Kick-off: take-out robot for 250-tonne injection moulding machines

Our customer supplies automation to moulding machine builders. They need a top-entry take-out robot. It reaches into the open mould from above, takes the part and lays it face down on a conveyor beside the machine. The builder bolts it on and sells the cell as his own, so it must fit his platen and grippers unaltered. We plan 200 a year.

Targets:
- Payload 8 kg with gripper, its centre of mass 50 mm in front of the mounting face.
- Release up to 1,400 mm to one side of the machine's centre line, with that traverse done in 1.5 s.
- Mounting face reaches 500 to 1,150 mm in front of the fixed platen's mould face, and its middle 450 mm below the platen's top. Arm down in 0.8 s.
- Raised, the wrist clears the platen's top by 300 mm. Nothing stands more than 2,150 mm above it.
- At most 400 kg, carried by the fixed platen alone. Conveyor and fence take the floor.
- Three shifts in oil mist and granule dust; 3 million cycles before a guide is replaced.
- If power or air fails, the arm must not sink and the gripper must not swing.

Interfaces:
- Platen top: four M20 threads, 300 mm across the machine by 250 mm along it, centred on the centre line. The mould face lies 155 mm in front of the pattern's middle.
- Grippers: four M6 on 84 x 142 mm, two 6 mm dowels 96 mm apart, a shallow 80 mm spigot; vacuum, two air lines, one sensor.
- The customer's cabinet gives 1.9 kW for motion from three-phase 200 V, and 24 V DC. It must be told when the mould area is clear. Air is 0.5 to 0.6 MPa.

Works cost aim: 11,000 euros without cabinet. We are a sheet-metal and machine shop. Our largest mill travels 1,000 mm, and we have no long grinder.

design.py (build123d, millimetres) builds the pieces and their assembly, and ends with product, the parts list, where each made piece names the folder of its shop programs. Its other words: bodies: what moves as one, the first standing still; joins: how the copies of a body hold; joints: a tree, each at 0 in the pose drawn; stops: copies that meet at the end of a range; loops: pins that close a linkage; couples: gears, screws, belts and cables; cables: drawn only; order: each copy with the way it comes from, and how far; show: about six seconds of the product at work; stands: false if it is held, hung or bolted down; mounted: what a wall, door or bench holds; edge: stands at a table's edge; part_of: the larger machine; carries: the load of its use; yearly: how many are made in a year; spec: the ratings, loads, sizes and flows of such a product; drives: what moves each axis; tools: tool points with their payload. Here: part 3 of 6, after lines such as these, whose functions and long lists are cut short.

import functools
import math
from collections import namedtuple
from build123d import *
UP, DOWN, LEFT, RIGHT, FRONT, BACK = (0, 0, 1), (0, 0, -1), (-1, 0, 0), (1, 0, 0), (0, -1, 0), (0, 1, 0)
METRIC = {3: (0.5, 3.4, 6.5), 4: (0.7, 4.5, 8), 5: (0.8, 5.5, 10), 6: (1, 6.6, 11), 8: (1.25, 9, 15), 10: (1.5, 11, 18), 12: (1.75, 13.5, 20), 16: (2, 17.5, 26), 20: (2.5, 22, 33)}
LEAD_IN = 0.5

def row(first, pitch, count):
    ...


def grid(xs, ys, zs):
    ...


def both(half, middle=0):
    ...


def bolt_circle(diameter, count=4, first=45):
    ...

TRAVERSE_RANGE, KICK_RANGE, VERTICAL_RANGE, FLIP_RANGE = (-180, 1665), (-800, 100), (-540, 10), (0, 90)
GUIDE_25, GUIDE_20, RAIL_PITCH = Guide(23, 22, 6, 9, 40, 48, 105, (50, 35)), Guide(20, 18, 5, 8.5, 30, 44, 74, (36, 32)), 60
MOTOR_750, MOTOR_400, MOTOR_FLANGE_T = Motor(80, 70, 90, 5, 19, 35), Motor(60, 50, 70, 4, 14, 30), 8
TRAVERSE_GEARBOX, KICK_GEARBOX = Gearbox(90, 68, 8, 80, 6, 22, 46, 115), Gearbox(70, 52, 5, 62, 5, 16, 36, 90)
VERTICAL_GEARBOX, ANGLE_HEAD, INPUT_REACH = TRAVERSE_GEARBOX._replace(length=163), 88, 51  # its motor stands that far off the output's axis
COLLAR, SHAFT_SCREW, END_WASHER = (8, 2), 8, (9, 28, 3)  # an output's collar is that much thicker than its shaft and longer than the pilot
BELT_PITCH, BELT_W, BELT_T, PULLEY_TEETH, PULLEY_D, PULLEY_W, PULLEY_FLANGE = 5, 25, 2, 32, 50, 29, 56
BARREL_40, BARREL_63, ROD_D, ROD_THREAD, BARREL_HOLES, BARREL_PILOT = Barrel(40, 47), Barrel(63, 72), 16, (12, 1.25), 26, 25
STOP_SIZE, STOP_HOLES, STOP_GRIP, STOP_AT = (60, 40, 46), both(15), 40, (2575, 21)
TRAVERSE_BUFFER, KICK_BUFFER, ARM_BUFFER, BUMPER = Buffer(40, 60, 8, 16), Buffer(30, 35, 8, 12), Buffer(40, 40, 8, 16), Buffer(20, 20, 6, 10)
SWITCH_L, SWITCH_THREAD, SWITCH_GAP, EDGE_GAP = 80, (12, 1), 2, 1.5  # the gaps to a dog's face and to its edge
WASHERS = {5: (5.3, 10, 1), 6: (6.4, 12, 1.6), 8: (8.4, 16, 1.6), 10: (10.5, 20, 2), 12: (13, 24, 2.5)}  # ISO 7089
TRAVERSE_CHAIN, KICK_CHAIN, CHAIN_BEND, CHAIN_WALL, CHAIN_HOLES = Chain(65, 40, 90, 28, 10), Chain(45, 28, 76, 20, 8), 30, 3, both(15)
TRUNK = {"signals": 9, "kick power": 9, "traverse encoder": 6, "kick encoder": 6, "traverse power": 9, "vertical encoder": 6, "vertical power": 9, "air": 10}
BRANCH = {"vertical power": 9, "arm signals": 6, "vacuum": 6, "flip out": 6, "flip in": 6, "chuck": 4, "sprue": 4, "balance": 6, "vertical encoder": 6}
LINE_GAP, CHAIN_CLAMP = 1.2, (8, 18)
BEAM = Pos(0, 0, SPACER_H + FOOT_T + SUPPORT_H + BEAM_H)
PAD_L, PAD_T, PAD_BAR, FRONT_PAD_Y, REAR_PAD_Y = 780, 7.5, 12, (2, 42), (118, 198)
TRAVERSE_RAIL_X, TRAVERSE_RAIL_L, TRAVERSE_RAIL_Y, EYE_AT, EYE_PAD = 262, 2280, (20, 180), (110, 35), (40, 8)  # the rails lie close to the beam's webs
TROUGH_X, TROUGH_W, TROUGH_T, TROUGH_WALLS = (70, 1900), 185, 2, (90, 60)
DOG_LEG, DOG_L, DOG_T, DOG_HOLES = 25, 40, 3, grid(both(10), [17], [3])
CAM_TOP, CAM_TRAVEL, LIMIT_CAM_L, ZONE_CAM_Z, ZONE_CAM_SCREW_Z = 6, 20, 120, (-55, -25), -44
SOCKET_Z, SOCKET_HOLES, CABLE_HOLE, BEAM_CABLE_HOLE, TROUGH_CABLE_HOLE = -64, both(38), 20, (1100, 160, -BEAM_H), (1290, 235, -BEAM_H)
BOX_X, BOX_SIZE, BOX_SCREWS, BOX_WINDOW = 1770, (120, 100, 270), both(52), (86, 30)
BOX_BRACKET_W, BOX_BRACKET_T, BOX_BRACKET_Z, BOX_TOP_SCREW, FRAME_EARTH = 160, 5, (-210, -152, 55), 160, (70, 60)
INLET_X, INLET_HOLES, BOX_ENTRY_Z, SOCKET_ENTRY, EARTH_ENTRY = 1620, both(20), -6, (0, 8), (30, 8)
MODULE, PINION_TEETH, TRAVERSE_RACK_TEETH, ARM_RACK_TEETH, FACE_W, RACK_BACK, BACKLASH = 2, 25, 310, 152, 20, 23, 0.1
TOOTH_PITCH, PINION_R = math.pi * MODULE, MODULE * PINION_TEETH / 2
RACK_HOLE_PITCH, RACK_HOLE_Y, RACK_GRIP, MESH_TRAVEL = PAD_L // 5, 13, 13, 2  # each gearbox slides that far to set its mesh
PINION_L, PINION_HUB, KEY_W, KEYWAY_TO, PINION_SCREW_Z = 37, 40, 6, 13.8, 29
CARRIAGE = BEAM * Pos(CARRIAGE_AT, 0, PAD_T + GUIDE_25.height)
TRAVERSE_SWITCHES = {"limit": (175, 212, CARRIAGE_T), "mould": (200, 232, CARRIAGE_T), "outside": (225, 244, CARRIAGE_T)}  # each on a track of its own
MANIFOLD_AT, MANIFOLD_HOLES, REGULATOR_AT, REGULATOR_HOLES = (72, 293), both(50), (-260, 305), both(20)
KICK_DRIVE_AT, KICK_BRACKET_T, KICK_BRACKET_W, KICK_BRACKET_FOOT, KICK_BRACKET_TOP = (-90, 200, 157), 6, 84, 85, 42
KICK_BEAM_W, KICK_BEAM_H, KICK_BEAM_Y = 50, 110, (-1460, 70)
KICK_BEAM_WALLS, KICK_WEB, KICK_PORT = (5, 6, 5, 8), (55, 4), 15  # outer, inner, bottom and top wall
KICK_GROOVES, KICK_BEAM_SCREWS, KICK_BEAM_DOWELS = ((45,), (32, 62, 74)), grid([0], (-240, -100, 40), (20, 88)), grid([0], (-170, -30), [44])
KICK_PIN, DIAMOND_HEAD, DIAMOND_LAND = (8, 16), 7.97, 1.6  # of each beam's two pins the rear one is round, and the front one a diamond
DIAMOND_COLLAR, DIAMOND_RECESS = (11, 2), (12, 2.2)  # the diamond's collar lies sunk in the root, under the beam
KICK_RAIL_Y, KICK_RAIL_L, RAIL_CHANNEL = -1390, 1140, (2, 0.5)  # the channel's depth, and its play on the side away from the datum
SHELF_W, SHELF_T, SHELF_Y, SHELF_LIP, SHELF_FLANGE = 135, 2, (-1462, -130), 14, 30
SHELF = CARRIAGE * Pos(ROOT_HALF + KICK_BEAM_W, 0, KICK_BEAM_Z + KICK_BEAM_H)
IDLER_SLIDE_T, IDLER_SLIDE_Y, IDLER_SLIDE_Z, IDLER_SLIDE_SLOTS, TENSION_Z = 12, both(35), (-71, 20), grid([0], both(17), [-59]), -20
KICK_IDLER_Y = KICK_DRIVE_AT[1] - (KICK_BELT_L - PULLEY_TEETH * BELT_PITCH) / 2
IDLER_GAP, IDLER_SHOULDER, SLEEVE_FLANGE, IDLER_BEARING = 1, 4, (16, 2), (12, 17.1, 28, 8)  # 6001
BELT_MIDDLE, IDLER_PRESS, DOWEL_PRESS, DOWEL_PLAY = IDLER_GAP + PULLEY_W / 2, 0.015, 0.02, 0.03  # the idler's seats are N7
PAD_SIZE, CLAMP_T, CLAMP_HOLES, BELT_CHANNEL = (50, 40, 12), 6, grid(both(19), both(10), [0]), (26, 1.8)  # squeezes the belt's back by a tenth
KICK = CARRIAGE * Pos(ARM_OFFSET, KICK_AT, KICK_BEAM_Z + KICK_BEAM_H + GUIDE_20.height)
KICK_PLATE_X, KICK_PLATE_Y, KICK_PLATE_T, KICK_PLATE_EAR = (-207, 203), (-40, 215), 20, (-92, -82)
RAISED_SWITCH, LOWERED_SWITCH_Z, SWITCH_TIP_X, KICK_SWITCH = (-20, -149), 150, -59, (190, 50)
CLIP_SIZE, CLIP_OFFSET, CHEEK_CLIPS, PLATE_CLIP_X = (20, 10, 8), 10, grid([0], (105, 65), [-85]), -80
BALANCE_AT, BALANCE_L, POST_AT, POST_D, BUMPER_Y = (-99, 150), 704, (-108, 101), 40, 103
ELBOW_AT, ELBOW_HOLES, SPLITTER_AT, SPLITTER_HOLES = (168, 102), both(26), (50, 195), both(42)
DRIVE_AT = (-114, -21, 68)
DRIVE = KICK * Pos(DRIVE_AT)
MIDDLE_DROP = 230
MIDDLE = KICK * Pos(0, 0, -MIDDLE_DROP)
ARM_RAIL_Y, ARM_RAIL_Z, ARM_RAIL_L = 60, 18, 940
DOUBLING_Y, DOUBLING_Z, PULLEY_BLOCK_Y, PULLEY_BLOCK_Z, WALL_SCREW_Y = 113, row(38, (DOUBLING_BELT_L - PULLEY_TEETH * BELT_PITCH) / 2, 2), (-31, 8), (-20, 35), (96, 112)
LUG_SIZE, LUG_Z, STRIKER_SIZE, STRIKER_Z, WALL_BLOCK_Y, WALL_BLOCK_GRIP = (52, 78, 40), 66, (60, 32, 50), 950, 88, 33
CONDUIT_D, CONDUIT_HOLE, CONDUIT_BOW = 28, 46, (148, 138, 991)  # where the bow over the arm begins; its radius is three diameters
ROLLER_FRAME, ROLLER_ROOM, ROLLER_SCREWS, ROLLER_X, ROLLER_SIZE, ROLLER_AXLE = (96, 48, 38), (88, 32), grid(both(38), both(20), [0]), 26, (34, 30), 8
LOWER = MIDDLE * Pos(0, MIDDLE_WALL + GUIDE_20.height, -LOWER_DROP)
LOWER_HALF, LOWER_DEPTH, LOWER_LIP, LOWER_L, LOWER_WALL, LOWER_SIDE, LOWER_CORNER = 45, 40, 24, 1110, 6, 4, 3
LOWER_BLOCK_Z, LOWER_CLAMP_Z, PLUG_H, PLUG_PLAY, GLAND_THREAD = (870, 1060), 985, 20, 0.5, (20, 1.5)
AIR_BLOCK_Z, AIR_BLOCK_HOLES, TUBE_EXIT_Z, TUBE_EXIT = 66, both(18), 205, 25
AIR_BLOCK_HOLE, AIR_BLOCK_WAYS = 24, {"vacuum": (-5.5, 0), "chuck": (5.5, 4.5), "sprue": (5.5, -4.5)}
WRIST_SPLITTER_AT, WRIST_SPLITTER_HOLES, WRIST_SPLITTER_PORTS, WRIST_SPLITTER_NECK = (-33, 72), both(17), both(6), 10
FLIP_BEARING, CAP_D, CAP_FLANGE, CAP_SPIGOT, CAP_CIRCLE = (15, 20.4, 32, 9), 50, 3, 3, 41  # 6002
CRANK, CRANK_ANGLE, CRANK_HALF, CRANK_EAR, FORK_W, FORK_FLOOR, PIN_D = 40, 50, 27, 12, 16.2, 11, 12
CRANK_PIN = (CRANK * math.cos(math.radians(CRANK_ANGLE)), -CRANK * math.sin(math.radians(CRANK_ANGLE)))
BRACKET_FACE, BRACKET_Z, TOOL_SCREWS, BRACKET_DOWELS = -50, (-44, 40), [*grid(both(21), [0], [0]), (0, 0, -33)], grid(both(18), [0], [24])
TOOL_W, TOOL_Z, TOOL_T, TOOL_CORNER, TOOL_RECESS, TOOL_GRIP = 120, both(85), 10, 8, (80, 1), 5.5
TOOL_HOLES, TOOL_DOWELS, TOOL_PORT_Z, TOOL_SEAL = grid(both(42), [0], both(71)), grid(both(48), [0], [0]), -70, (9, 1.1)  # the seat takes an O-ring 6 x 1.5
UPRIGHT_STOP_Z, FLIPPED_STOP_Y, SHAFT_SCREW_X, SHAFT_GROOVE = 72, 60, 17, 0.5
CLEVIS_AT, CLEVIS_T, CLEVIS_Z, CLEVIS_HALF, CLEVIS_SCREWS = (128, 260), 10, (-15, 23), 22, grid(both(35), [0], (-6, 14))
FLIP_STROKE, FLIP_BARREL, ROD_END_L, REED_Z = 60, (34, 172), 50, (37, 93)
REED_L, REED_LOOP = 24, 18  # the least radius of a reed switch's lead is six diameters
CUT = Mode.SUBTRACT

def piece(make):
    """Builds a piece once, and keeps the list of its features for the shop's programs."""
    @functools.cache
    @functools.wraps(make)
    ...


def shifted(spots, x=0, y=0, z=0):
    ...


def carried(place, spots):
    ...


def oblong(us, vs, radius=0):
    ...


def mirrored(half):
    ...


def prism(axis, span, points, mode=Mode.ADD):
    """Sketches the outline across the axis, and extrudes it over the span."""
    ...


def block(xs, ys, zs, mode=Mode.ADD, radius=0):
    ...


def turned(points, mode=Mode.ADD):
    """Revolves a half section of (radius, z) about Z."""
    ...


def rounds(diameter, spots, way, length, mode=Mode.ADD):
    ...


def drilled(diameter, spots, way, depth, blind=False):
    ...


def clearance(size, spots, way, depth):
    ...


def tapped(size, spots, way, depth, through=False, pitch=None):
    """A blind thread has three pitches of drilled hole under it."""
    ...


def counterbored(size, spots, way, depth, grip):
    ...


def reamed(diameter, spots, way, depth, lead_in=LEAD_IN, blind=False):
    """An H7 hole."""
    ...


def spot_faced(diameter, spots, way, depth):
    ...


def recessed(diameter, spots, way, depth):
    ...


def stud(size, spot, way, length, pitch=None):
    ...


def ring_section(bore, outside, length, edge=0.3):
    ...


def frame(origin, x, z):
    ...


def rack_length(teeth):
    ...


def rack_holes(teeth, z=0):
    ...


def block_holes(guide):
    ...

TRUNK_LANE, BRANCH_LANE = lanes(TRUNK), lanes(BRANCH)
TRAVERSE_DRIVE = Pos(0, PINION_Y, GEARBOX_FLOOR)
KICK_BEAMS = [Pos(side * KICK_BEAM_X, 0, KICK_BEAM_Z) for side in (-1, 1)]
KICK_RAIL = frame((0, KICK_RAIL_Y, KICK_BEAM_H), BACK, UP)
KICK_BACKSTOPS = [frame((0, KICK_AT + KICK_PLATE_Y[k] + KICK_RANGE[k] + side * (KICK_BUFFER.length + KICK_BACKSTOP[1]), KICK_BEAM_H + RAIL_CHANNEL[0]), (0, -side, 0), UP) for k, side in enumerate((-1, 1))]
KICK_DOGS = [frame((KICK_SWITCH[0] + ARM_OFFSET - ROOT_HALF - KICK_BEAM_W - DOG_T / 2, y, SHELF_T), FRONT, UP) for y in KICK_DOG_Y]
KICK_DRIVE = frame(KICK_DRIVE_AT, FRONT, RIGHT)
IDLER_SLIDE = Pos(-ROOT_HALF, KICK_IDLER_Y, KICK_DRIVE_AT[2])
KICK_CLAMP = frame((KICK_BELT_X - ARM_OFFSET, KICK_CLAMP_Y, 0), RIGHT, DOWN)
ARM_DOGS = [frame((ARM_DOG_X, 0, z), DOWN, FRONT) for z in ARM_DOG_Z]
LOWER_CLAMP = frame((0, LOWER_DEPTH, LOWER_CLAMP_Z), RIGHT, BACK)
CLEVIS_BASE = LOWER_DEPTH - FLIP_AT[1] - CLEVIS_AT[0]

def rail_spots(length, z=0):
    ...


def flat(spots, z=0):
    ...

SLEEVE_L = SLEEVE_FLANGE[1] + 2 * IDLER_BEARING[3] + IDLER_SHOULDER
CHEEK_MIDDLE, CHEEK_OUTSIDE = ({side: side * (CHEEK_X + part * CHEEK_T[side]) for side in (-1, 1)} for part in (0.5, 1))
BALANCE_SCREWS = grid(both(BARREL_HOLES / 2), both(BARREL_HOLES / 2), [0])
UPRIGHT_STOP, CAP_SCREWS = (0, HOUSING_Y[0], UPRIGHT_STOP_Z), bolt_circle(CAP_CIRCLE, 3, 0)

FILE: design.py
@piece
def make_flip_bracket():
    """Carries the tool plate in front, and the forked crank behind."""
    (pin_y, pin_z), (bottom, top) = CRANK_PIN, BRACKET_Z
    rear, thread = pin_y + CRANK_EAR, 22
    with BuildPart() as part:
        prism("X", both(CRANK_HALF), [(BRACKET_FACE, bottom, 2), (rear, bottom, CRANK_EAR), (rear, pin_z + CRANK_EAR, 12), (FORK_FLOOR, 16, 20), (BRACKET_FACE + 22, top, 6), (BRACKET_FACE, top, 2)])
        prism("Y", (FORK_FLOOR, rear), oblong(both(FORK_W / 2), (bottom, top)), CUT)
        prism("Z", (bottom, -FORK_FLOOR), oblong(both(FORK_W / 2), (-FORK_FLOOR, rear + FORK_W), 6.5), CUT)
        reamed(FLIP_BEARING[0], [(CRANK_HALF, 0, 0)], LEFT, 2 * CRANK_HALF)
        reamed(PIN_D, [(CRANK_HALF, *CRANK_PIN)], LEFT, 2 * CRANK_HALF)
        tapped(6, shifted(TOOL_SCREWS, y=BRACKET_FACE), BACK, 17)
        reamed(6 - DOWEL_PRESS, shifted(BRACKET_DOWELS, y=BRACKET_FACE), BACK, 11, blind=True)
        tapped(5, [(SHAFT_SCREW_X, rear, pin_z)], FRONT, CRANK_EAR - PIN_D / 2 + 1, through=True)
        drilled(METRIC[6][1], [(SHAFT_SCREW_X, 0, bottom)], UP, -bottom - thread, blind=True)
        tapped(6, [(SHAFT_SCREW_X, 0, -thread)], UP, thread - FLIP_BEARING[0] / 2 + 1, through=True)
    return part.part


SHAFT_HALF = LOWER_HALF - CAP_SPIGOT


@piece
def make_flip_shaft():
    """The set screw bears in its groove."""
    radius, (near, far) = FLIP_BEARING[0] / 2, both(4, SHAFT_SCREW_X)
    with BuildPart() as part:
        turned([(0, -SHAFT_HALF), (radius - LEAD_IN, -SHAFT_HALF), (radius, LEAD_IN - SHAFT_HALF), (radius, near), (radius - SHAFT_GROOVE, near), (radius - SHAFT_GROOVE, far), (radius, far),
                (radius, SHAFT_HALF - LEAD_IN), (radius - LEAD_IN, SHAFT_HALF), (0, SHAFT_HALF)])
    return part.part


@piece
def make_flip_ring():
    with BuildPart() as part:
        turned(ring_section(FLIP_BEARING[0] + 0.2, FLIP_BEARING[0] + 4, SHAFT_HALF - FLIP_BEARING[3] - CRANK_HALF))
    return part.part


@piece
def make_bearing_cap():
    """Its spigot bears on the outer ring only."""
    rim, spigot, relief = CAP_D / 2, FLIP_BEARING[2] / 2 - 0.03, FLIP_BEARING[2] / 2 - 2.5
    with BuildPart() as part:
        turned([(0, CAP_FLANGE), (rim - LEAD_IN, CAP_FLANGE), (rim, CAP_FLANGE - LEAD_IN), (rim, 0), (spigot, 0), (spigot, LEAD_IN - CAP_SPIGOT), (spigot - LEAD_IN, -CAP_SPIGOT), (relief, -CAP_SPIGOT), (relief, 1 - CAP_SPIGOT), (0, 1 - CAP_SPIGOT)])
        clearance(4, flat(CAP_SCREWS, CAP_FLANGE), DOWN, CAP_FLANGE)
    return part.part


CLEVIS_EAR, CLEVIS_SET_X = -CLEVIS_Z[0], (CLEVIS_HALF + FORK_W / 2) / 2


@piece
def make_clevis():
    plate, ear, fork = CLEVIS_BASE + CLEVIS_T, CLEVIS_EAR, FORK_W / 2
    with BuildPart() as part:
        prism("Z", CLEVIS_Z, mirrored([(LOWER_HALF - 2, CLEVIS_BASE), (LOWER_HALF - 2, plate, 2), (CLEVIS_HALF, plate, 6.5), (CLEVIS_HALF, ear, 2), (fork, ear, 1), (fork, -2 * ear, 6.5)]))
        reamed(PIN_D, [(CLEVIS_HALF, 0, 0)], LEFT, 2 * CLEVIS_HALF)
        tapped(5, [(CLEVIS_SET_X, ear, 0)], FRONT, ear - PIN_D / 2 + 1, through=True)
        clearance(5, shifted(CLEVIS_SCREWS, y=CLEVIS_BASE), BACK, CLEVIS_T)
    return part.part


@piece
def make_tool_plate():
    half, (bottom, top), corner, (recess, depth), port = TOOL_W / 2, TOOL_Z, TOOL_CORNER, TOOL_RECESS, [(0, -TOOL_T, TOOL_PORT_Z)]
    with BuildPart() as part:
        prism("Y", (-TOOL_T, 0), mirrored([(half - corner, bottom), (half, bottom + corner), (half, top - corner), (half - corner, top)]))
        recessed(recess, [(0, -TOOL_T, 0)], BACK, depth)
        counterbored(6, shifted(TOOL_SCREWS, y=-TOOL_T), BACK, TOOL_T, TOOL_GRIP)
        tapped(6, shifted(TOOL_HOLES, y=-TOOL_T), BACK, TOOL_T, through=True)
        reamed(6, shifted(TOOL_DOWELS, y=-TOOL_T), BACK, TOOL_T)
        reamed(6 + DOWEL_PLAY, BRACKET_DOWELS, FRONT, TOOL_T)
        spot_faced(TOOL_SEAL[0], port, BACK, TOOL_SEAL[1])
        drilled(4, port, BACK, TOOL_T / 2 + 1, blind=True)  # vacuum outlet
        tapped(5, [(0, -TOOL_T / 2, bottom)], UP, TOOL_PORT_Z - bottom - 3)
    return part.part


# ================================================================ Bought units, to their catalogue sizes
def rail_section(guide, play=0):
    half, top = guide.rail_w / 2 + play, guide.rail_h + play
    return mirrored([(half, 0), (half, 4), (half - 2.5, 7), (half - 2.5, top - 9), (half, top - 6), (half, top - 2), (half - 2, top)])


def rail(guide, length):
    with BuildPart() as part:
        prism("X", (0, length), rail_section(guide))
        counterbored(guide.screw, rail_spots(length, guide.rail_h), DOWN, guide.rail_h, guide.rail_h - guide.sink)
    return part.part


def guide_block(guide):
    """Steel body between two end caps with wipers; the balls are not drawn."""
    with BuildPart() as part:
        prism("X", both(guide.block_l / 2 - 11), oblong(both(guide.block_w / 2), (5, guide.height)))
        prism("X", both(guide.block_l / 2), oblong(both(guide.block_w / 2 - 1), (5, guide.height - 1), 2))
        prism("X", both(guide.block_l / 2), rail_section(guide, 0.05), CUT)
        tapped(guide.screw, block_holes(guide), DOWN, guide.screw + 3)
    return part.part


@piece
def make_traverse_rail():
    return rail(GUIDE_25, TRAVERSE_RAIL_L)


@piece
def make_kick_rail():
    return rail(GUIDE_20, KICK_RAIL_L)


@piece
def make_arm_rail():
    return rail(GUIDE_20, ARM_RAIL_L)


@piece
def make_block_25():
    return guide_block(GUIDE_25)


@piece
def make_block_20():
    return guide_block(GUIDE_20)


def rack(count):
    """The pitch line is the x axis; both ends lie in the middle of a gap."""
    length = rack_length(count)
    slope, gap = math.tan(math.radians(20)), TOOTH_PITCH / 4 + BACKLASH / 2
    tip, root = gap + MODULE * slope, gap - 1.25 * MODULE * slope
    teeth = [p for x in row(0, TOOTH_PITCH, count) for p in ((x + root, 1.25 * MODULE), (x + tip, -MODULE), (x + TOOTH_PITCH - tip, -MODULE), (x + TOOTH_PITCH - root, 1.25 * MODULE))]
    with BuildPart() as part:
        prism("Z", (0, FACE_W), [(0, 1.25 * MODULE), *teeth, (length, 1.25 * MODULE), (length, RACK_BACK), (0, RACK_BACK)])
        counterbored(6, rack_holes(count, FACE_W), DOWN, FACE_W, RACK_GRIP)
    return part.part


@piece
def make_traverse_rack():
    return rack(TRAVERSE_RACK_TEETH)


@piece
def make_arm_rack():
    return rack(ARM_RACK_TEETH)


TRAVERSE_MOTOR_L, KICK_MOTOR_L, VERTICAL_MOTOR_L, MOTOR_PLUG = 112, 100, 126, (13, 22, 22)


def plug_heights(length):
    return (0.45 * length, length - 15)


def motor_case(motor, length):
    """Flange at z = 0; stator, brake and encoder lie behind it, with the power and encoder plugs on the +x side."""
    half, flute = motor.flange / 2, motor.circle / 2 * math.sqrt(0.5) - motor.screw - 0.5
    with BuildPart() as part:
        block(both(half), both(half), (0, MOTOR_FLANGE_T), radius=5)
        prism("Z", (MOTOR_FLANGE_T, length), mirrored([(flute, -half, 1), (flute, -flute, 4), (half, -flute, 1), (half, flute, 1), (flute, flute, 4), (flute, half, 1)]))
        rounds(motor.pilot, [(0, 0, 0)], DOWN, 3)
        for z in plug_heights(length):
            block((half, half + MOTOR_PLUG[0]), both(MOTOR_PLUG[1] / 2), both(MOTOR_PLUG[2] / 2, z), radius=2)
        rounds(motor.shaft + 0.1, [(0, 0, -3)], UP, length - 8, CUT)
        rounds(half + 1, [(0, 0, 14)], UP, length - 48, CUT)
        clearance(motor.screw, flat(bolt_circle(motor.circle)), UP, MOTOR_FLANGE_T)
    return part.part


def key_size(shaft):
    """DIN 6885: the key's width, and how far it stands from the axis."""
    return (5, shaft / 2 + 2) if shaft <= 17 else (6, shaft / 2 + 2.5)


def key(shaft, span):
    width, top = key_size(shaft)
    prism("X", (top - width + 0.5, top), oblong(both(width / 2 - 0.01), span, width / 2 - 0.1))


def keyed_bore(shaft, span):
    width, top = key_size(shaft)
    rounds(shaft, [(0, 0, span[0])], UP, span[1] - span[0], CUT)
    block((0, top + 0.3), both(width / 2), span, CUT)

def motor_rotor(motor, length):
    shaft, core = motor.shaft / 2, motor.flange / 4
    with BuildPart() as part:
        turned([(0, -motor.shaft_l), (shaft - LEAD_IN, -motor.shaft_l), (shaft, LEAD_IN - motor.shaft_l), (shaft, 14.1), (core, 14.1), (core, length - 34.1), (shaft, length - 34.1), (shaft, length - 12), (0, length - 12)])
        key(motor.shaft, (2 - motor.shaft_l, -8))
    return part.part


@piece
def make_traverse_motor():
    return motor_case(MOTOR_750, TRAVERSE_MOTOR_L)


@piece
def make_traverse_rotor():
    return motor_rotor(MOTOR_750, TRAVERSE_MOTOR_L)


@piece
def make_kick_motor():
    return motor_case(MOTOR_400, KICK_MOTOR_L)


@piece
def make_kick_rotor():
    return motor_rotor(MOTOR_400, KICK_MOTOR_L)


@piece
def make_vertical_motor():
    return motor_case(MOTOR_750, VERTICAL_MOTOR_L)


@piece
def make_vertical_rotor():
    return motor_rotor(MOTOR_750, VERTICAL_MOTOR_L)


CARRIER_Z, INPUT_HUB, HUB_COLLAR, SPINDLE = (18, 42), 30, (40, 10), 20
ANGLE_AXIS = VERTICAL_GEARBOX.length - ANGLE_HEAD / 2
ANGLE_INPUT = frame((0, -INPUT_REACH, ANGLE_AXIS), DOWN, FRONT)


def gearbox_body(gearbox, length):
    """Output face at z = 0."""
    body, pilot = gearbox.body / 2, gearbox.pilot / 2
    turned([(0, -gearbox.pilot_h), (pilot - LEAD_IN, -gearbox.pilot_h), (pilot, LEAD_IN - gearbox.pilot_h), (pilot, 0), (body, 0, 1), (body, length), (0, length)])
    rounds(gearbox.shaft + COLLAR[0] + 0.1, [(0, 0, -gearbox.pilot_h)], UP, 30, CUT)
    rounds(gearbox.body - 24, [(0, 0, CARRIER_Z[0] - 0.1)], UP, CARRIER_Z[1] - CARRIER_Z[0] + 10.2, CUT)
    tapped(gearbox.screw, flat(bolt_circle(gearbox.circle)), UP, 13)


def gearbox_case(gearbox, motor):
    """It takes a motor on its far end."""
    length = gearbox.length
    with BuildPart() as part:
        gearbox_body(gearbox, length - 25)
        block(both(motor.flange / 2), both(motor.flange / 2), (length - 25, length), radius=10)
        rounds(motor.pilot, [(0, 0, length)], DOWN, 4, CUT)
        rounds(INPUT_HUB + 0.1, [(0, 0, CARRIER_Z[1])], UP, length, CUT)
        tapped(motor.screw, flat(bolt_circle(motor.circle), length), DOWN, 11)
    return part.part


def output_shaft(gearbox):
    """Keyed shaft, collar and planet carrier; the teeth are not drawn."""
    shaft, carrier, end = gearbox.shaft / 2, gearbox.body / 2 - 13, -gearbox.shaft_l
    collar, seat = shaft + COLLAR[0] / 2, -gearbox.pilot_h - COLLAR[1]
    turned([(0, end), (shaft - LEAD_IN, end), (shaft, end + LEAD_IN), (shaft, seat), (collar, seat), (collar, CARRIER_Z[0]), (carrier, CARRIER_Z[0]), (carrier, CARRIER_Z[1]), (0, CARRIER_Z[1])])
    key(gearbox.shaft, (end + 3, seat - 1))


def gearbox_input(gearbox, motor):
    """Sun shaft, with a keyed hub for the motor."""
    start, length = CARRIER_Z[1] + 0.1, gearbox.length
    with BuildPart() as part:
        rounds(HUB_COLLAR[0], [(0, 0, start)], UP, HUB_COLLAR[1] - 0.1)
        rounds(INPUT_HUB, [(0, 0, start)], UP, length - 5 - start)
        keyed_bore(motor.shaft, (length - motor.shaft_l - 1, length))
    return part.part


@piece
def make_traverse_gearbox():
    return gearbox_case(TRAVERSE_GEARBOX, MOTOR_750)


@piece
def make_traverse_sun():
    return gearbox_input(TRAVERSE_GEARBOX, MOTOR_750)


@piece
def make_traverse_output():
    with BuildPart() as part:
        output_shaft(TRAVERSE_GEARBOX)
        tapped(SHAFT_SCREW, [(0, 0, -TRAVERSE_GEARBOX.shaft_l)], UP, 19)
    return part.part


@piece
def make_kick_gearbox():
    return gearbox_case(KICK_GEARBOX, MOTOR_400)


@piece
def make_kick_sun():
    return gearbox_input(KICK_GEARBOX, MOTOR_400)


@piece
def make_kick_output():
    with BuildPart() as part:
        output_shaft(KICK_GEARBOX)
    return part.part


@piece
def make_vertical_gearbox():
    """The motor stands upright on its bevel head, so that only keys and steel teeth lie between the brake and the rack"""
    gearbox, motor, half, mouth = VERTICAL_GEARBOX, MOTOR_750, ANGLE_HEAD / 2, [tuple(ANGLE_INPUT.position)]
    with BuildPart() as part:
        gearbox_body(gearbox, ANGLE_AXIS - half)
        block(both(half), both(half), both(half, ANGLE_AXIS), radius=3)
        prism("Y", (-INPUT_REACH, -half), oblong(both(motor.flange / 2), both(motor.flange / 2, ANGLE_AXIS), 5))
        rounds(motor.pilot, mouth, BACK, 4, CUT)
        rounds(INPUT_HUB + 0.1, mouth, BACK, INPUT_REACH, CUT)
        rounds(HUB_COLLAR[0] + 0.1, shifted(mouth, y=HUB_COLLAR[1] - 0.1), BACK, HUB_COLLAR[1] + 0.2, CUT)
        rounds(SPINDLE + 0.1, [(0, 0, CARRIER_Z[1])], UP, ANGLE_AXIS + SPINDLE - CARRIER_Z[1], CUT)
        tapped(motor.screw, carried(ANGLE_INPUT, flat(bolt_circle(motor.circle))), BACK, 11)
        tapped(5, flat(bolt_circle(gearbox.circle), gearbox.length), DOWN, 12)
    return part.part


@piece
def make_vertical_sun():
    with BuildPart() as part:
        rounds(HUB_COLLAR[0], [(0, 0, -HUB_COLLAR[1])], DOWN, HUB_COLLAR[1])
        rounds(INPUT_HUB, [(0, 0, -5)], DOWN, INPUT_REACH - SPINDLE / 2 - 5.5)
        keyed_bore(MOTOR_750.shaft, (-MOTOR_750.shaft_l - 1, 0))
    return part.part


@piece
def make_vertical_output():
    with BuildPart() as part:
        output_shaft(VERTICAL_GEARBOX)
        rounds(SPINDLE, [(0, 0, CARRIER_Z[1])], UP, ANGLE_AXIS + INPUT_HUB / 2 - CARRIER_Z[1])
        tapped(SHAFT_SCREW, [(0, 0, -VERTICAL_GEARBOX.shaft_l)], UP, 19)
    return part.part


def toothed_wheel():
    """5 mm pitch, between two flanges."""
    with BuildSketch(Plane.XY.offset(1.5)) as teeth:
        Circle(PULLEY_D / 2)
        with PolarLocations(PULLEY_D / 2 - 0.7, PULLEY_TEETH):
            Circle(1.5, mode=CUT)
    extrude(teeth.sketch, PULLEY_W - 3)
    rounds(PULLEY_FLANGE, [(0, 0, 0), (0, 0, PULLEY_W - 1.5)], UP, 1.5)


@piece
def make_kick_pulley():
    bore = KICK_GEARBOX.shaft
    with BuildPart() as part:
        toothed_wheel()
        keyed_bore(bore, (0, PULLEY_W))
        tapped(4, [(PULLEY_D / 2, 0, PULLEY_W / 2)], LEFT, PULLEY_D / 2 - key_size(bore)[1], through=True)
    return part.part


@piece
def make_idler():
    """Runs on two 6001 bearings, which are pressed against its shoulder."""
    seat, (near, far) = (IDLER_BEARING[2] - IDLER_PRESS) / 2, row(SLEEVE_FLANGE[1] - IDLER_GAP + IDLER_BEARING[3], IDLER_SHOULDER, 2)
    with BuildPart() as part:
        toothed_wheel()
        turned([(0, 0), (seat + LEAD_IN, 0), (seat, LEAD_IN), (seat, near), (seat - 1.5, near), (seat - 1.5, far), (seat, far), (seat, PULLEY_W - LEAD_IN), (seat + LEAD_IN, PULLEY_W), (0, PULLEY_W)], CUT)
    return part.part


def belt(centres):
    """The back of a toothed belt round two wheels on the x axis; its teeth, which lie in the wheels' grooves, are left off"""
    with BuildPart() as part:
        with BuildSketch():
            with Locations((centres / 2, 0)):
                SlotCenterToCenter(centres, PULLEY_D + 2 * BELT_T)
                SlotCenterToCenter(centres, PULLEY_D, mode=CUT)
        extrude(amount=BELT_W / 2, both=True)
    return part.part


@piece
def make_kick_belt():
    return belt(KICK_DRIVE_AT[1] - KICK_IDLER_Y)


@piece
def make_doubling_belt():
    return belt(DOUBLING_Z[1] - DOUBLING_Z[0])


def clamp_plate(threaded):
    with BuildPart() as part:
        block(both(PAD_SIZE[0] / 2), both(PAD_SIZE[1] / 2), (0, CLAMP_T), radius=2)
        for y in row(-3 * BELT_PITCH, BELT_PITCH, 7):
            block(both(BELT_CHANNEL[0] / 2), both(1.6, y), (0, 2.2), CUT)
        tapped(5, CLAMP_HOLES, UP, CLAMP_T, through=True) if threaded else clearance(5, CLAMP_HOLES, UP, CLAMP_T)
    return part.part


@piece
def make_belt_clamp():
    return clamp_plate(False)


@piece
def make_anchor_clamp():
    return clamp_plate(True)


@functools.cache
def ring(bore, outside, width, edge=0.3):
    with BuildPart() as part:
        turned(ring_section(bore, outside, width, edge))
    return part.part


def inner_ring(bearing):
    return ring(bearing[0], bearing[1], bearing[3], 0.1)


def outer_ring(bearing):
    return ring(bearing[1] + 0.6, bearing[2], bearing[3])


@piece
def make_red_stop():
    """Keeps the front guide block on its rail. It takes no blow in service: the block reaches it only when the buffer is crushed."""
    length, width, height = STOP_SIZE
    with BuildPart() as part:
        prism("Y", both(width / 2), [(-length / 2, 0), (length / 2, 0), (length / 2, height, 3), (-length / 2, height, 3)])
        counterbored(6, grid(STOP_HOLES, [0], [height]), DOWN, height, STOP_GRIP)
    return part.part


def buffer(size):
    with BuildPart() as part:
        turned([(0, 0), (size.diameter / 2, 0), (size.diameter / 2, size.length, 3), (0, size.length)])
        stud(size.stud, (0, 0, 0), DOWN, size.stud_l)
    return part.part


@piece
def make_black_stop():
    return buffer(TRAVERSE_BUFFER)


@piece
def make_kick_stop():
    return buffer(KICK_BUFFER)


@piece
def make_arm_buffer():
    return buffer(ARM_BUFFER)


@piece
def make_bumper():
    return buffer(BUMPER)


@piece
def make_proximity_switch():
    """The sensing face is at z = 0."""
    with BuildPart() as part:
        rounds(10.5, [(0, 0, 0)], UP, SWITCH_L)
        stud(SWITCH_THREAD[0], (0, 0, 1), UP, SWITCH_L - 2, SWITCH_THREAD[1])
    return part.part


@piece
def make_eye_bolt():
    with BuildPart() as part:
        with Locations(Pos(0, 0, 24) * Rot(0, 90, 0)):
            Torus(17.5, 5)
        rounds(25, [(0, 0, 0)], UP, 8)
        stud(10, (0, 0, 0), DOWN, 17)
    return part.part


@piece
def make_diamond_pin():
    """Its shank is pressed in to the collar, with the head's two lands upright: they hold the kick beam level, and leave it 0.14 each way along its length"""
    (diameter, length), (collar, thick), land = KICK_PIN, DIAMOND_COLLAR, DIAMOND_LAND / 2
    shank, radius, lead = diameter / 2, DIAMOND_HEAD / 2, diameter / 10
    seat = length - KICK_BEAM_WALLS[1] - DIAMOND_RECESS[1]
    head = seat + thick
    with BuildPart() as part:
        turned([(0, 0), (shank - lead, 0), (shank, lead), (shank, seat), (collar / 2, seat), (collar / 2, head), (radius, head), (radius, length - lead), (radius - lead, length), (0, length)])
        for side in (-1, 1):
            flank = [(side * land, radius), (side * (radius - 1), 0), (side * land, -radius), (side * diameter, -radius), (side * diameter, radius)]
            prism("Z", (head, length), flank, CUT)
    return part.part


PORT_THREAD, PORT_Z, AIR_WAY = (9.728, 0.907), 11, 4  # G1/8


def barrel(size, length):
    """A round-body cylinder; the rod leaves at z = 0."""
    radius = size.outside / 2
    turned([(0, 0), (radius, 0, 1), (radius, 22), (radius - 1.5, 22), (radius - 1.5, 24), (radius, 24), (radius, length - 24), (radius - 1.5, length - 24), (radius - 1.5, length - 22), (radius, length - 22), (radius, length, 1), (0, length)])
    rounds(BARREL_PILOT, [(0, 0, 0)], DOWN, 2)
    rounds(size.bore + 0.1, [(0, 0, 26)], UP, length - 52, CUT)
    rounds(ROD_D + 0.1, [(0, 0, -2)], UP, 30, CUT)


def side_port(size, z):
    tapped(PORT_THREAD[0], [(size.outside / 2, 0, z)], LEFT, 8, pitch=PORT_THREAD[1])
    rounds(AIR_WAY, [(size.outside / 2 - 10.5, 0, z)], UP if z == PORT_Z else DOWN, 16, CUT)


def piston_rod(size, length, thread):
    """The rod's shoulder is at z = 0."""
    with BuildPart() as part:
        rounds(ROD_D, [(0, 0, 0)], UP, length)
        rounds(size.bore, [(0, 0, length)], DOWN, 20)
        stud(ROD_THREAD[0], (0, 0, 0), DOWN, thread, ROD_THREAD[1])
    return part.part


@piece
def make_balance_cylinder():
    with BuildPart() as part:
        barrel(BARREL_40, BALANCE_L)
        side_port(BARREL_40, PORT_Z)
        tapped(6, BALANCE_SCREWS, UP, 12)
        tapped(PORT_THREAD[0], [(0, 0, BALANCE_L)], DOWN, 9, pitch=PORT_THREAD[1])
        rounds(AIR_WAY, [(0, 0, BALANCE_L)], DOWN, 27, CUT)
    return part.part


ROD_SHOULDER_Z = LUG_Z + LUG_SIZE[2] / 2 + WASHERS[12][2]


@piece
def make_balance_rod():
    return piston_rod(BARREL_40, MIDDLE_DROP + KICK_PLATE_T + BALANCE_L - 28 - VERTICAL_RANGE[1] - ROD_SHOULDER_Z, LUG_SIZE[2] + 14)


FLIP_REACH = math.dist(CLEVIS_AT, CRANK_PIN)
FLIP_LEAN = math.degrees(math.atan2(CLEVIS_AT[0] - CRANK_PIN[0], CLEVIS_AT[1] - CRANK_PIN[1]))
FLIP_PORTS = (PORT_Z, FLIP_BARREL[1] - FLIP_BARREL[0] - PORT_Z)


@piece
def make_flip_cylinder():
    near, far = FLIP_BARREL
    with BuildPart() as part:
        barrel(BARREL_63, far - near)
        prism("X", both(FORK_W / 2 - 0.1), [(-12, far - near), (12, far - near), (12, far + 12, 11), (-12, far + 12, 11)])
        rounds(PIN_D + 0.05, [(-FORK_W, 0, far)], RIGHT, 2 * FORK_W, CUT)
        for z in FLIP_PORTS:
            side_port(BARREL_63, z)
    return part.part


ROD_END_GAP = 10


@piece
def make_flip_rod():
    return piston_rod(BARREL_63, FLIP_REACH - ROD_END_L - ROD_END_GAP - FLIP_BARREL[1] + 47, ROD_END_GAP + 18)


@piece
def make_rod_end():
    half = FORK_W / 2 - 0.1
    with BuildPart() as part:
        rounds(19, [(0, 0, 12)], UP, ROD_END_L - 12)
        block(both(half - 0.5), both(10), (0, ROD_END_L), Mode.INTERSECT)
        rounds(32, [(-6, 0, 0)], RIGHT, 12)
        rounds(18, [(-half, 0, 0)], RIGHT, 2 * half)
        rounds(PIN_D + 0.05, [(-half, 0, 0)], RIGHT, 2 * half, CUT)
        tapped(ROD_THREAD[0], [(0, 0, ROD_END_L)], DOWN, 22, pitch=ROD_THREAD[1])
    return part.part


VALVE_INLET, PILOT_FEED, PILOT_PORT = (22, 0, 11), (14, 10, 11), (0, 10, 24)


@piece
def make_speed_valve():
    """A meter-out elbow with a check valve, which lets the air out only while its partner's tube is under pressure"""
    with BuildPart() as part:
        turned([(0, 0), (7, 0), (7, 30), (4, 30), (4, 33), (5, 33), (5, 38), (0, 38)])
        rounds(12, [VALVE_INLET], LEFT, VALVE_INLET[0])
        rounds(8, [PILOT_FEED, PILOT_PORT], FRONT, PILOT_PORT[1])
        stud(PORT_THREAD[0], (0, 0, 0), DOWN, 6, PORT_THREAD[1])
        rounds(AIR_WAY + 1, [(0, 0, -6)], UP, 20, CUT)
        rounds(AIR_WAY, [VALVE_INLET], LEFT, VALVE_INLET[0], CUT)
        rounds(2, [PILOT_FEED, PILOT_PORT], FRONT, PILOT_PORT[1], CUT)
    return part.part


BALANCE_INLET = (25, 0, 25)


@piece
def make_balance_regulator():
    """Sits on the balance cylinder's port, and lets the air off there as the arm descends; its knob points to -y"""
    reach, _, middle = BALANCE_INLET
    with BuildPart() as part:
        rounds(14, [(0, 0, 0)], UP, middle)
        block(both(17.5), (-17.5, 10), both(17.5, middle), radius=2)
        rounds(32, [(0, -17.5, middle)], FRONT, 30)
        rounds(26, [(0, -47.5, middle)], FRONT, 15)
        rounds(12, [(0, 0, middle)], RIGHT, reach)
        stud(PORT_THREAD[0], (0, 0, 0), DOWN, 6, PORT_THREAD[1])
        rounds(AIR_WAY + 1, [(0, 0, -6)], UP, middle + 9, CUT)
        rounds(AIR_WAY, [(0, 0, middle)], RIGHT, reach, CUT)
    return part.part


@piece
def make_breather():
    """Keeps the room over the balance cylinder's piston open to the air."""
    with BuildPart() as part:
        rounds(22, [(0, 0, 0)], UP, 22)
        prism("Y", both(14), oblong((-30, 18), (22, 62), 3))
        rounds(16, [(-30, 0, 48)], LEFT, 10)
        prism("Y", both(14), oblong((-68, -38), (34, 76), 3))
        stud(PORT_THREAD[0], (0, 0, 0), DOWN, 7, PORT_THREAD[1])
        rounds(AIR_WAY + 1, [(0, 0, -7)], UP, 58, CUT)
        rounds(AIR_WAY, [(0, 0, 48)], LEFT, 68, CUT)
    return part.part


@piece
def make_reed_switch():
    radius = BARREL_63.outside / 2
    with BuildPart() as part:
        turned(oblong((radius, radius + 0.8), both(4)))
        block(both(5), (radius + 0.1, radius + 10), both(REED_L / 2), radius=1)
    return part.part


AIR_BLOCK_INLET, AIR_BLOCK_OUTLET = -14, 24


@piece
def make_air_block():
    """Leads the vacuum and the air for a chuck and a sprue gripper through the arm's wall; an empty socket shuts by itself."""
    with BuildPart() as part:
        block(both(23), both(14), (0, 8), radius=3)
        for name, spot in AIR_BLOCK_WAYS.items():
            rounds(BRANCH[name] + 4, [(*spot, AIR_BLOCK_INLET)], UP, AIR_BLOCK_OUTLET - AIR_BLOCK_INLET)
            rounds(BRANCH[name] - 1.5, [(*spot, AIR_BLOCK_INLET)], UP, AIR_BLOCK_OUTLET - AIR_BLOCK_INLET, CUT)
        clearance(3, grid(AIR_BLOCK_HOLES, [0], [0]), UP, 8)
    return part.part


WRIST_PORT_H = 20


@piece
def make_wrist_splitter():
    """Takes both reed switches on top, and the hand's grip sensor at its side; its neck lines the hole for its lead."""
    with BuildPart() as part:
        rounds(WRIST_SPLITTER_NECK - 0.4, [(0, 0, 0)], DOWN, LOWER_WALL)
        block(both(22), both(10), (0, 8), radius=3)
        block(both(13), both(10), (0, 14), radius=2)
        rounds(9, grid(WRIST_SPLITTER_PORTS, [0], [0]), UP, WRIST_PORT_H)
        rounds(10, [(0, 0, 7)], FRONT, 26)
        clearance(3, grid(WRIST_SPLITTER_HOLES, [0], [0]), UP, 8)
    return part.part


TOOL_INLET = (18, 0, 8)


@piece
def make_tool_fitting():
    reach, _, middle = TOOL_INLET
    with BuildPart() as part:
        turned([(0, 0), (4.5, 0), (4.5, 14, 1), (0, 14)])
        rounds(9.6, [(3, 0, middle)], RIGHT, reach - 3)
        stud(5, (0, 0, 0), DOWN, 4)
        rounds(2.5, [(0, 0, -4)], UP, middle + 6, CUT)
        rounds(3, [TOOL_INLET], LEFT, reach, CUT)
    return part.part


@piece
def make_conduit_gland():
    with BuildPart() as part:
        turned([(0, 0), (17, 0), (17, 30, 3), (0, 30)])
        stud(GLAND_THREAD[0], (0, 0, 0), DOWN, 12, GLAND_THREAD[1])
        rounds(16, [(0, 0, -12)], UP, 42, CUT)
    return part.part


ELBOW_H = 105


@piece
def make_conduit_elbow():
    with BuildPart() as part:
        block(both(19), both(33), (0, 6), radius=6)
        turned([(0, 6), (19, 6), (19, ELBOW_H, 3), (0, ELBOW_H)])
        rounds(30, [(0, 0, 32)], RIGHT, 26)
        rounds(24, [(0, 0, 18)], UP, ELBOW_H, CUT)
        rounds(22, [(0, 0, 32)], RIGHT, 26, CUT)
        clearance(5, grid([0], ELBOW_HOLES, [0]), UP, 6)
    return part.part


@piece
def make_conduit_clip():
    """Draws the elbow's mouth shut on the conduit."""
    with BuildPart() as part:
        block((-24, -19), (-12, 10), both(6), radius=2)
        turned(oblong((19, 20), both(9)))
    return part.part


ROLLER_Z = -ROLLER_FRAME[2] / 2


@piece
def make_conduit_guide():
    """Hangs under the arm's top plate, whose hole the conduit clears by 9"""
    (length, width, height), (room, gap) = ROLLER_FRAME, ROLLER_ROOM
    with BuildPart() as part:
        block(both(length / 2), both(width / 2), (-height, 0), radius=3)
        block(both(room / 2), both(gap / 2), (-height, 0), CUT)
        rounds(ROLLER_AXLE, grid(both(ROLLER_X), [-gap / 2], [ROLLER_Z]), BACK, gap)
        tapped(4, ROLLER_SCREWS, DOWN, 15)
    return part.part


@piece
def make_conduit_roller():
    """Its groove leaves the conduit 1 of play."""
    outside, width = ROLLER_SIZE
    with BuildPart() as part:
        turned(ring_section(ROLLER_AXLE + 0.1, outside, width))
        with Locations((0, 0, width / 2)):
            Torus(ROLLER_X, CONDUIT_D / 2 + 1, mode=CUT)
    return part.part


@piece
def make_cable_clip():
    length, width, height = CLIP_SIZE
    with BuildPart() as part:
        block(both(length / 2, CLIP_OFFSET / 2), both(width / 2), (0, 2), radius=2)
        prism("Y", both(width / 2 - 1), oblong(both(height / 2, CLIP_OFFSET), (1, height), 2))
        rounds(4, [(CLIP_OFFSET, -width / 2, height / 2)], BACK, width, CUT)
        clearance(4, [(0, 0, 0)], UP, 2)
    return part.part


SPLITTER_PORTS = row(-27, 18, 4)


@piece
def make_sensor_splitter():
    with BuildPart() as part:
        block(both(48), both(12), (0, 18), radius=4)
        rounds(10, grid(SPLITTER_PORTS, [0], [18]), UP, 12)
        clearance(4, grid(SPLITTER_HOLES, [0], [0]), UP, 18)
    return part.part


VALVE_X = dict(zip(("supply", "vacuum", "flip out", "flip in", "chuck", "sprue", "balance"), row(-39, 13, 7)))


@piece
def make_valve_manifold():
    """The flip, vacuum, blow-off, chuck and sprue valves, the ejector and its vacuum switch on one sub-base; its last port passes the supply on to the balance regulator."""
    with BuildPart() as part:
        block(both(55), both(32), (0, 20), radius=3)
        for x in VALVE_X.values():
            block(both(6, x), (-26, 32), (20, 52), radius=1)
        rounds(11, grid(VALVE_X.values(), [-32], [10]), FRONT, 8)
        clearance(4, grid(MANIFOLD_HOLES, [0], [0]), UP, 20)
    return part.part


REGULATOR_PORTS = [(-26, -64, 28), (36, -66, 28)]


@piece
def make_regulator():
    """Filter, regulator, gauge and shut-off lever, with both push-in ports underneath; y is up."""
    depth = 28
    with BuildPart() as part:
        block(both(45), (-18, 22), (0, 2 * depth), radius=6)
        for diameter, x, y, way, length in ((44, 0, 22, BACK, 22), (30, 0, 44, BACK, 36), (22, 0, 80, BACK, 8), (40, -26, -18, FRONT, 36), (24, -26, -54, FRONT, 10), (40, 36, -18, FRONT, 40), (24, 36, -58, FRONT, 8)):
            rounds(diameter, [(x, y, depth)], way, length)
        rounds(12, [(-38, 22, depth)], BACK, 16)
        rounds(38, [(-44, 52, depth - 10)], UP, 24)
        rounds(20, [(45, 2, depth)], RIGHT, 16)
        rounds(20, [(-45, -4, depth)], LEFT, 14)
        tapped(5, grid(REGULATOR_HOLES, [0], [0]), UP, 12)
    return part.part


@piece
def make_socket():
    with BuildPart() as part:
        block(both(46), both(28), (0, 6), radius=5)
        block(both(30), both(28), (6, 60), radius=5)
        rounds(CABLE_HOLE + 10, [(0, 0, 0)], UP, 40, CUT)
        clearance(5, grid(SOCKET_HOLES, [0], [0]), UP, 6)
        tapped(GLAND_THREAD[0], [(0, 10, 60)], DOWN, 10, pitch=GLAND_THREAD[1])
    return part.part


@piece
def make_dummy_plug():
    with BuildPart() as part:
        turned([(0, 0), (13, 0), (13, 8), (11, 8), (11, 30, 3), (0, 30)])
        stud(GLAND_THREAD[0], (0, 0, 0), DOWN, 8, GLAND_THREAD[1])
    return part.part


BOX_WALL, BOX_BOSS, BOX_PLUGS, BOX_PLUG_THREAD, BOX_PLUG_L, COUPLING_THREAD = 4, 10, both(28), (32, 1.5), 70, (16, 1.5)


@piece
def make_connector_box():
    """Its origin is the middle of its cable window."""
    (width, depth, height), wall, bottom = BOX_SIZE, BOX_WALL, -TROUGH_WALLS[1] / 2
    with BuildPart() as part:
        prism("Y", (0, depth), oblong(both(width / 2), (bottom, bottom + height), 8))
        prism("Y", (wall, depth - wall), oblong(both(width / 2 - wall), (bottom + wall, bottom + height - wall), 4), CUT)
        prism("Y", (0, wall), oblong(both(BOX_WINDOW[0] / 2), both(BOX_WINDOW[1] / 2), 6), CUT)
        rounds(10, grid(BOX_SCREWS, [0], (0, BOX_TOP_SCREW)), BACK, BOX_BOSS)
        tapped(5, grid(BOX_SCREWS, [0], (0, BOX_TOP_SCREW)), BACK, BOX_BOSS, through=True)
        tapped(BOX_PLUG_THREAD[0], grid(BOX_PLUGS, [depth / 2], [bottom]), UP, wall, through=True, pitch=BOX_PLUG_THREAD[1])
        tapped(GLAND_THREAD[0], [(0, depth / 2, bottom + height)], DOWN, wall, through=True, pitch=GLAND_THREAD[1])
    return part.part


@piece
def make_lead_plug():
    with BuildPart() as part:
        turned([(0, 0), (22, 0), (22, 22), (19, 22), (19, 50), (13, BOX_PLUG_L), (0, BOX_PLUG_L)])
        stud(BOX_PLUG_THREAD[0], (0, 0, 0), DOWN, 10, BOX_PLUG_THREAD[1])
    return part.part


INLET_SIZE = (54, 40, 45)


@piece
def make_inlet_valve():
    """Shuts off and vents the robot's air on the fixed frame, and takes a padlock; the 10 mm tube pushes into its face at z = 0"""
    length, width, depth = INLET_SIZE
    with BuildPart() as part:
        block(both(length / 2), both(width / 2), (0, depth), radius=4)
        rounds(32, [(0, -width / 2, depth / 2)], FRONT, 8)
        prism("Y", (-width / 2 - 24, -width / 2 - 8), oblong(both(20), both(5, depth / 2), 3))
        rounds(TRUNK["air"] + 0.2, [(0, 0, 0)], UP, 16, CUT)
        rounds(7, [(0, 0, 0)], UP, depth, CUT)
        tapped(COUPLING_THREAD[0], [(0, 0, depth)], DOWN, 12, pitch=COUPLING_THREAD[1])
        tapped(5, grid(INLET_HOLES, [0], [0]), UP, 10)
    return part.part


@piece
def make_air_coupling():
    """The plant's air hose snaps on"""
    with BuildPart() as part:
        turned([(0, 0), (11, 0), (11, 8), (6, 8), (6, 18), (4.8, 20), (6, 22), (5, 28), (0, 28)])
        stud(COUPLING_THREAD[0], (0, 0, 0), DOWN, 10, COUPLING_THREAD[1])
        rounds(7, [(0, 0, 28)], DOWN, 38, CUT)
    return part.part


@piece
def make_buzzer():
    with BuildPart() as part:
        turned([(0, 0), (34, 0), (34, 14), (30, 14), (30, 40, 20), (0, 40)])
        stud(GLAND_THREAD[0], (0, 0, 0), DOWN, 10, GLAND_THREAD[1])
    return part.part


@functools.cache
def grommet(hole, wall):
    """Its groove takes the wall from z = 0 up; its lips are tapered to push in."""
    groove, lip, bore = hole / 2, hole / 2 + 1.5, hole / 2 - (5 if hole == CABLE_HOLE else 3)
    with BuildPart() as part:
        turned([(bore, -2), (groove - LEAD_IN, -2), (lip, -LEAD_IN), (lip, 0), (groove, 0), (groove, wall), (lip, wall), (lip, wall + LEAD_IN), (groove - LEAD_IN, wall + 2), (bore, wall + 2)])
    return part.part


def window_grommet(width, height, corner, wall, entries=()):
    """Lines an oblong window in a wall from y = 0 back; with entries (x, z, diameter) it fills the window and grips each cable."""
    def rim(grown):
        return oblong(both(width / 2 + grown), both(height / 2 + grown), corner + grown)

    with BuildPart() as part:
        prism("Y", (0, wall), rim(0))
        for span in ((-2, 0), (wall, wall + 2)):
            prism("Y", span, rim(1.5))
        for x, z, diameter in entries:
            rounds(diameter, [(x, -2, z)], BACK, wall + 4, CUT)
        if not entries:
            prism("Y", (-2, wall + 2), rim(-2), CUT)
    return part.part


LEAD_D, LEAD_Y, LEAD_Z = (24, 20), both(19), 22


@piece
def make_lead_clamp():
    with BuildPart() as part:
        prism("X", both(15), oblong(both(35), (0, 44), 3))
        for diameter, y in zip(LEAD_D, LEAD_Y):
            rounds(diameter, [(-15, y, LEAD_Z)], RIGHT, 30, CUT)
        clearance(8, [(0, 0, 0)], UP, 44)
    return part.part


# Cable chains: a link runs along x from its own pin to the next; the bend's inside is toward +z.
def chain_fork(chain, to):
    radius, half = chain.height / 2, chain.width / 2
    for span in ((-half, CHAIN_WALL - half), (half - CHAIN_WALL, half)):
        prism("Y", span, oblong((0, to), both(radius)))
        rounds(chain.height, [(0, span[0], 0)], BACK, CHAIN_WALL)
    rounds(chain.height * 0.4 + 0.2, [(0, -half, 0)], BACK, chain.width, CUT)


def chain_tongue(chain, start, pin):
    radius, half = chain.height / 2, chain.width / 2 - CHAIN_WALL - 0.2
    for span in ((-half, CHAIN_WALL - half), (half - CHAIN_WALL, half)):
        prism("Y", span, oblong((start, pin), both(radius)))
        rounds(chain.height, [(pin, span[0], 0)], BACK, CHAIN_WALL)
    for side in (-1, 1):
        rounds(chain.height * 0.4, [(pin, side * half, 0)], (0, side, 0), CHAIN_WALL + 1)


def chain_link(chain):
    radius = chain.height / 2
    middle = (radius + 0.5, chain.pitch - radius - 0.5)
    with BuildPart() as part:
        chain_fork(chain, middle[1])
        chain_tongue(chain, middle[0], chain.pitch)
        block(middle, both(chain.width / 2), both(radius))
        block(middle, both(chain.width / 2 - 2 * CHAIN_WALL - 0.2), both(radius - CHAIN_WALL), CUT)
    return part.part


def chain_end(chain, moving, lines):
    """The end bracket's foot lies on the side that is screwed down; behind its screws a clamp grips each line (y, diameter)."""
    radius, way, half = chain.height / 2, 1 if moving else -1, chain.width / 2 - CHAIN_WALL - 0.2 * (not moving)
    near, (clamp, far) = way * (radius + 0.5), (way * (chain.height + reach) for reach in CHAIN_CLAMP)
    with BuildPart() as part:
        chain_fork(chain, far) if moving else chain_tongue(chain, far, 0)
        block(sorted((near, far)), both(half), sorted((way * radius, way * (radius - 4))))
        block(sorted((clamp, far)), both(half), sorted((way * radius, -way * 9)))
        for y, diameter in lines:
            rounds(diameter, [(clamp, y, 0)], (way, 0, 0), abs(far - clamp), CUT)
        clearance(4, grid([way * chain.height], CHAIN_HOLES, [way * radius]), (0, 0, -way), 4)
    return part.part


TRUNK_LINES, BRANCH_LINES = [(-TRUNK_LANE[name], size) for name, size in TRUNK.items()], [(BRANCH_LANE[name], size) for name, size in BRANCH.items()]


@piece
def make_traverse_link():
    return chain_link(TRAVERSE_CHAIN)


@piece
def make_traverse_chain_foot():
    return chain_end(TRAVERSE_CHAIN, False, TRUNK_LINES)


@piece
def make_traverse_chain_head():
    return chain_end(TRAVERSE_CHAIN, True, TRUNK_LINES)


@piece
def make_kick_link():
    return chain_link(KICK_CHAIN)


@piece
def make_kick_chain_foot():
    return chain_end(KICK_CHAIN, False, BRANCH_LINES)


@piece
def make_kick_chain_head():
    return chain_end(KICK_CHAIN, True, BRANCH_LINES)


# Head diameter, head height and key of each screw; across flats and height of each nut
HEADS = {"ISO4762": {3: (5.5, 3, 2.5), 4: (7, 4, 3), 5: (8.5, 5, 4), 6: (10, 6, 5), 8: (13, 8, 6), 10: (16, 10, 8), 16: (24, 16, 14)},
         "ISO7380": {3: (5.7, 1.65, 2), 4: (7.6, 2.2, 2.5), 5: (9.5, 2.75, 3), 6: (10.5, 3.3, 4), 8: (14, 4.4, 5)}, "ISO10642": {5: (11.2, 3.1, 3)}, "ISO4026": {4: (4, 0, 2), 5: (5, 0, 2.5), 6: (6, 0, 3), 8: (8, 0, 4)}}
HEXAGONS = {"ISO4017": {6: (10, 4)}, "ISO4032": {6: (10, 5.2), 10: (16, 8.4)}, "ISO4035": {12: (18, 6)}, "ISO10511": {4: (7, 3.2)}}
NYLON_RINGS = {4: (6.6, 1.8)}


def hexagon(flats, start, height, mode=Mode.ADD):
    with BuildSketch(Plane.XY.offset(start)) as sketch:
        RegularPolygon(flats / 2, 6, major_radius=False)
    extrude(sketch.sketch, height, mode=mode)


@functools.cache
def standard(name):
    """A fastener by its name, such as ISO4762 M6x20."""
    kind, sizes = name.split()
    size, length = [*map(float, sizes.lstrip("M").split("x")), 0][:2]
    radius = size / 2
    shank = [(0, -length), (radius - 0.6, -length), (radius, 0.6 - length)]
    with BuildPart() as part:
        if kind in HEADS:
            head, height, socket = HEADS[kind][size]
            head, top = head / 2, 0 if kind == "ISO10642" else height
            turned(shank + {"ISO4762": [(radius, 0), (head, 0), (head, 0.9 * height), (head - 0.1 * height, height)], "ISO7380": [(radius, 0), (head, 0), (head, 0.15 * height), (0.8 * head, 0.62 * height), (0.42 * head, height)],
                            "ISO10642": [(radius, -height), (head, 0)], "ISO4026": [(radius, 0)]}[kind] + [(0, top)])
            hexagon(socket, top - 0.55 * (height or size), size, CUT)
        elif kind in HEXAGONS:
            flats, height = HEXAGONS[kind][size]
            hexagon(flats, 0, height)
            if kind == "ISO10511":
                collar, rise = NYLON_RINGS[size]
                turned([(0, height), (collar / 2, height), (collar / 2 - 0.5, height + rise), (0, height + rise)])
            turned([*shank, (radius, 0), (0, 0)]) if kind == "ISO4017" else rounds(size, [(0, 0, 0)], UP, 2 * height, CUT)
        elif kind == "ROD":
            turned([*shank, (radius, 0), (0, 0)])
        elif kind == "ISO2338":
            turned([(0, 0), (0.8 * radius, 0), (radius, 0.2 * radius), (radius, length - 0.2 * radius), (0.8 * radius, length), (0, length)])
        elif kind == "ISO7089":
            bore, outside, thickness = WASHERS[size]
            turned(oblong((bore / 2, outside / 2), (0, thickness)))
        else:  # a self-clinching standoff; the head that it presses into the sheet is left off
            turned(oblong((radius, 2.1), (0, length)))
    return part.part


# ================================================================ Places in the machine
def at(place, spot=(0, 0, 0)):
    return tuple(round(v, 3) for v in (place * Pos(spot)).position)


def lifted(place, z):
    return place * Pos(0, 0, z)


def seats(place, spots, way):
    """Places for screws whose shanks point that way."""
    return [place * Plane(spot, z_dir=-Vector(way)).location for spot in spots]


def seats_on(places, spots, way=DOWN):
    return [seat for place in places for seat in seats(place, spots, way)]


def within(place, places):
    return [place * other for other in places]


TRAVERSE_GEAR = CARRIAGE * TRAVERSE_DRIVE * Rot(0, 0, 90)
TRAVERSE_MOTOR = lifted(CARRIAGE * TRAVERSE_DRIVE, TRAVERSE_GEARBOX.length)
KICK_GEAR = CARRIAGE * KICK_DRIVE
KICK_MOTOR = lifted(KICK_GEAR, KICK_GEARBOX.length)
VERTICAL_GEAR = DRIVE * frame((0, 0, 0), BACK, LEFT)
VERTICAL_MOTOR = VERTICAL_GEAR * ANGLE_INPUT
KICK_PULLEY = lifted(KICK_GEAR, -KICK_GEARBOX.shaft_l)
# Each pinion is 1 longer than its shaft, so the end screw draws it against the collar.
PINIONS = [lifted(gear, -TRAVERSE_GEARBOX.pilot_h - COLLAR[1] - PINION_L) for gear in (TRAVERSE_GEAR, VERTICAL_GEAR)]
PINION_WASHERS = [pinion * Rot(180, 0, 0) for pinion in PINIONS]
KICK_BEAM_AT = within(CARRIAGE, KICK_BEAMS)
KICK_RAILS = [beam * KICK_RAIL for beam in KICK_BEAM_AT]
DIAMOND_PINS, KICK_DOWELS = ([beam * frame((side * (KICK_BEAM_WALLS[1] - KICK_BEAM_W / 2 - KICK_PIN[1]), y, z), BACK, (side, 0, 0)) for beam, side in zip(KICK_BEAM_AT, (-1, 1))] for _, y, z in KICK_BEAM_DOWELS)

RED_STOP, KICK_BACKSTOP_AT = BEAM * Pos(STOP_AT), within(KICK_BEAM_AT[1], KICK_BACKSTOPS)
DOGS = [*within(SHELF, KICK_DOGS), *within(MIDDLE, ARM_DOGS)]
IDLERS = [CARRIAGE * IDLER_SLIDE * frame((IDLER_SLIDE_T, 0, 0), UP, RIGHT), *[MIDDLE * frame((-BELT_MIDDLE, DOUBLING_Y, z), UP, RIGHT) for z in DOUBLING_Z]]
IDLER_RINGS = [lifted(idler, z) for idler in IDLERS for z in (SLEEVE_FLANGE[1], SLEEVE_L - IDLER_BEARING[3])]
CLAMPS = [KICK * KICK_CLAMP, LOWER * LOWER_CLAMP]
ARM_SWITCHES = [(RAISED_SWITCH, CHEEK_OUTSIDE[-1]), ((RAISED_SWITCH[0], LOWERED_SWITCH_Z), DRIVE_AT[0])]
SWITCHES = [*[CARRIAGE * Pos(x, y, CAM_TOP + SWITCH_GAP - PAD_T - GUIDE_25.height) for x, y, _ in TRAVERSE_SWITCHES.values()], KICK * Pos(*KICK_SWITCH, SHELF_T + DOG_LEG + EDGE_GAP - GUIDE_20.height),
            *[KICK * frame((SWITCH_TIP_X, *spot), UP, LEFT) for spot, _ in ARM_SWITCHES]]
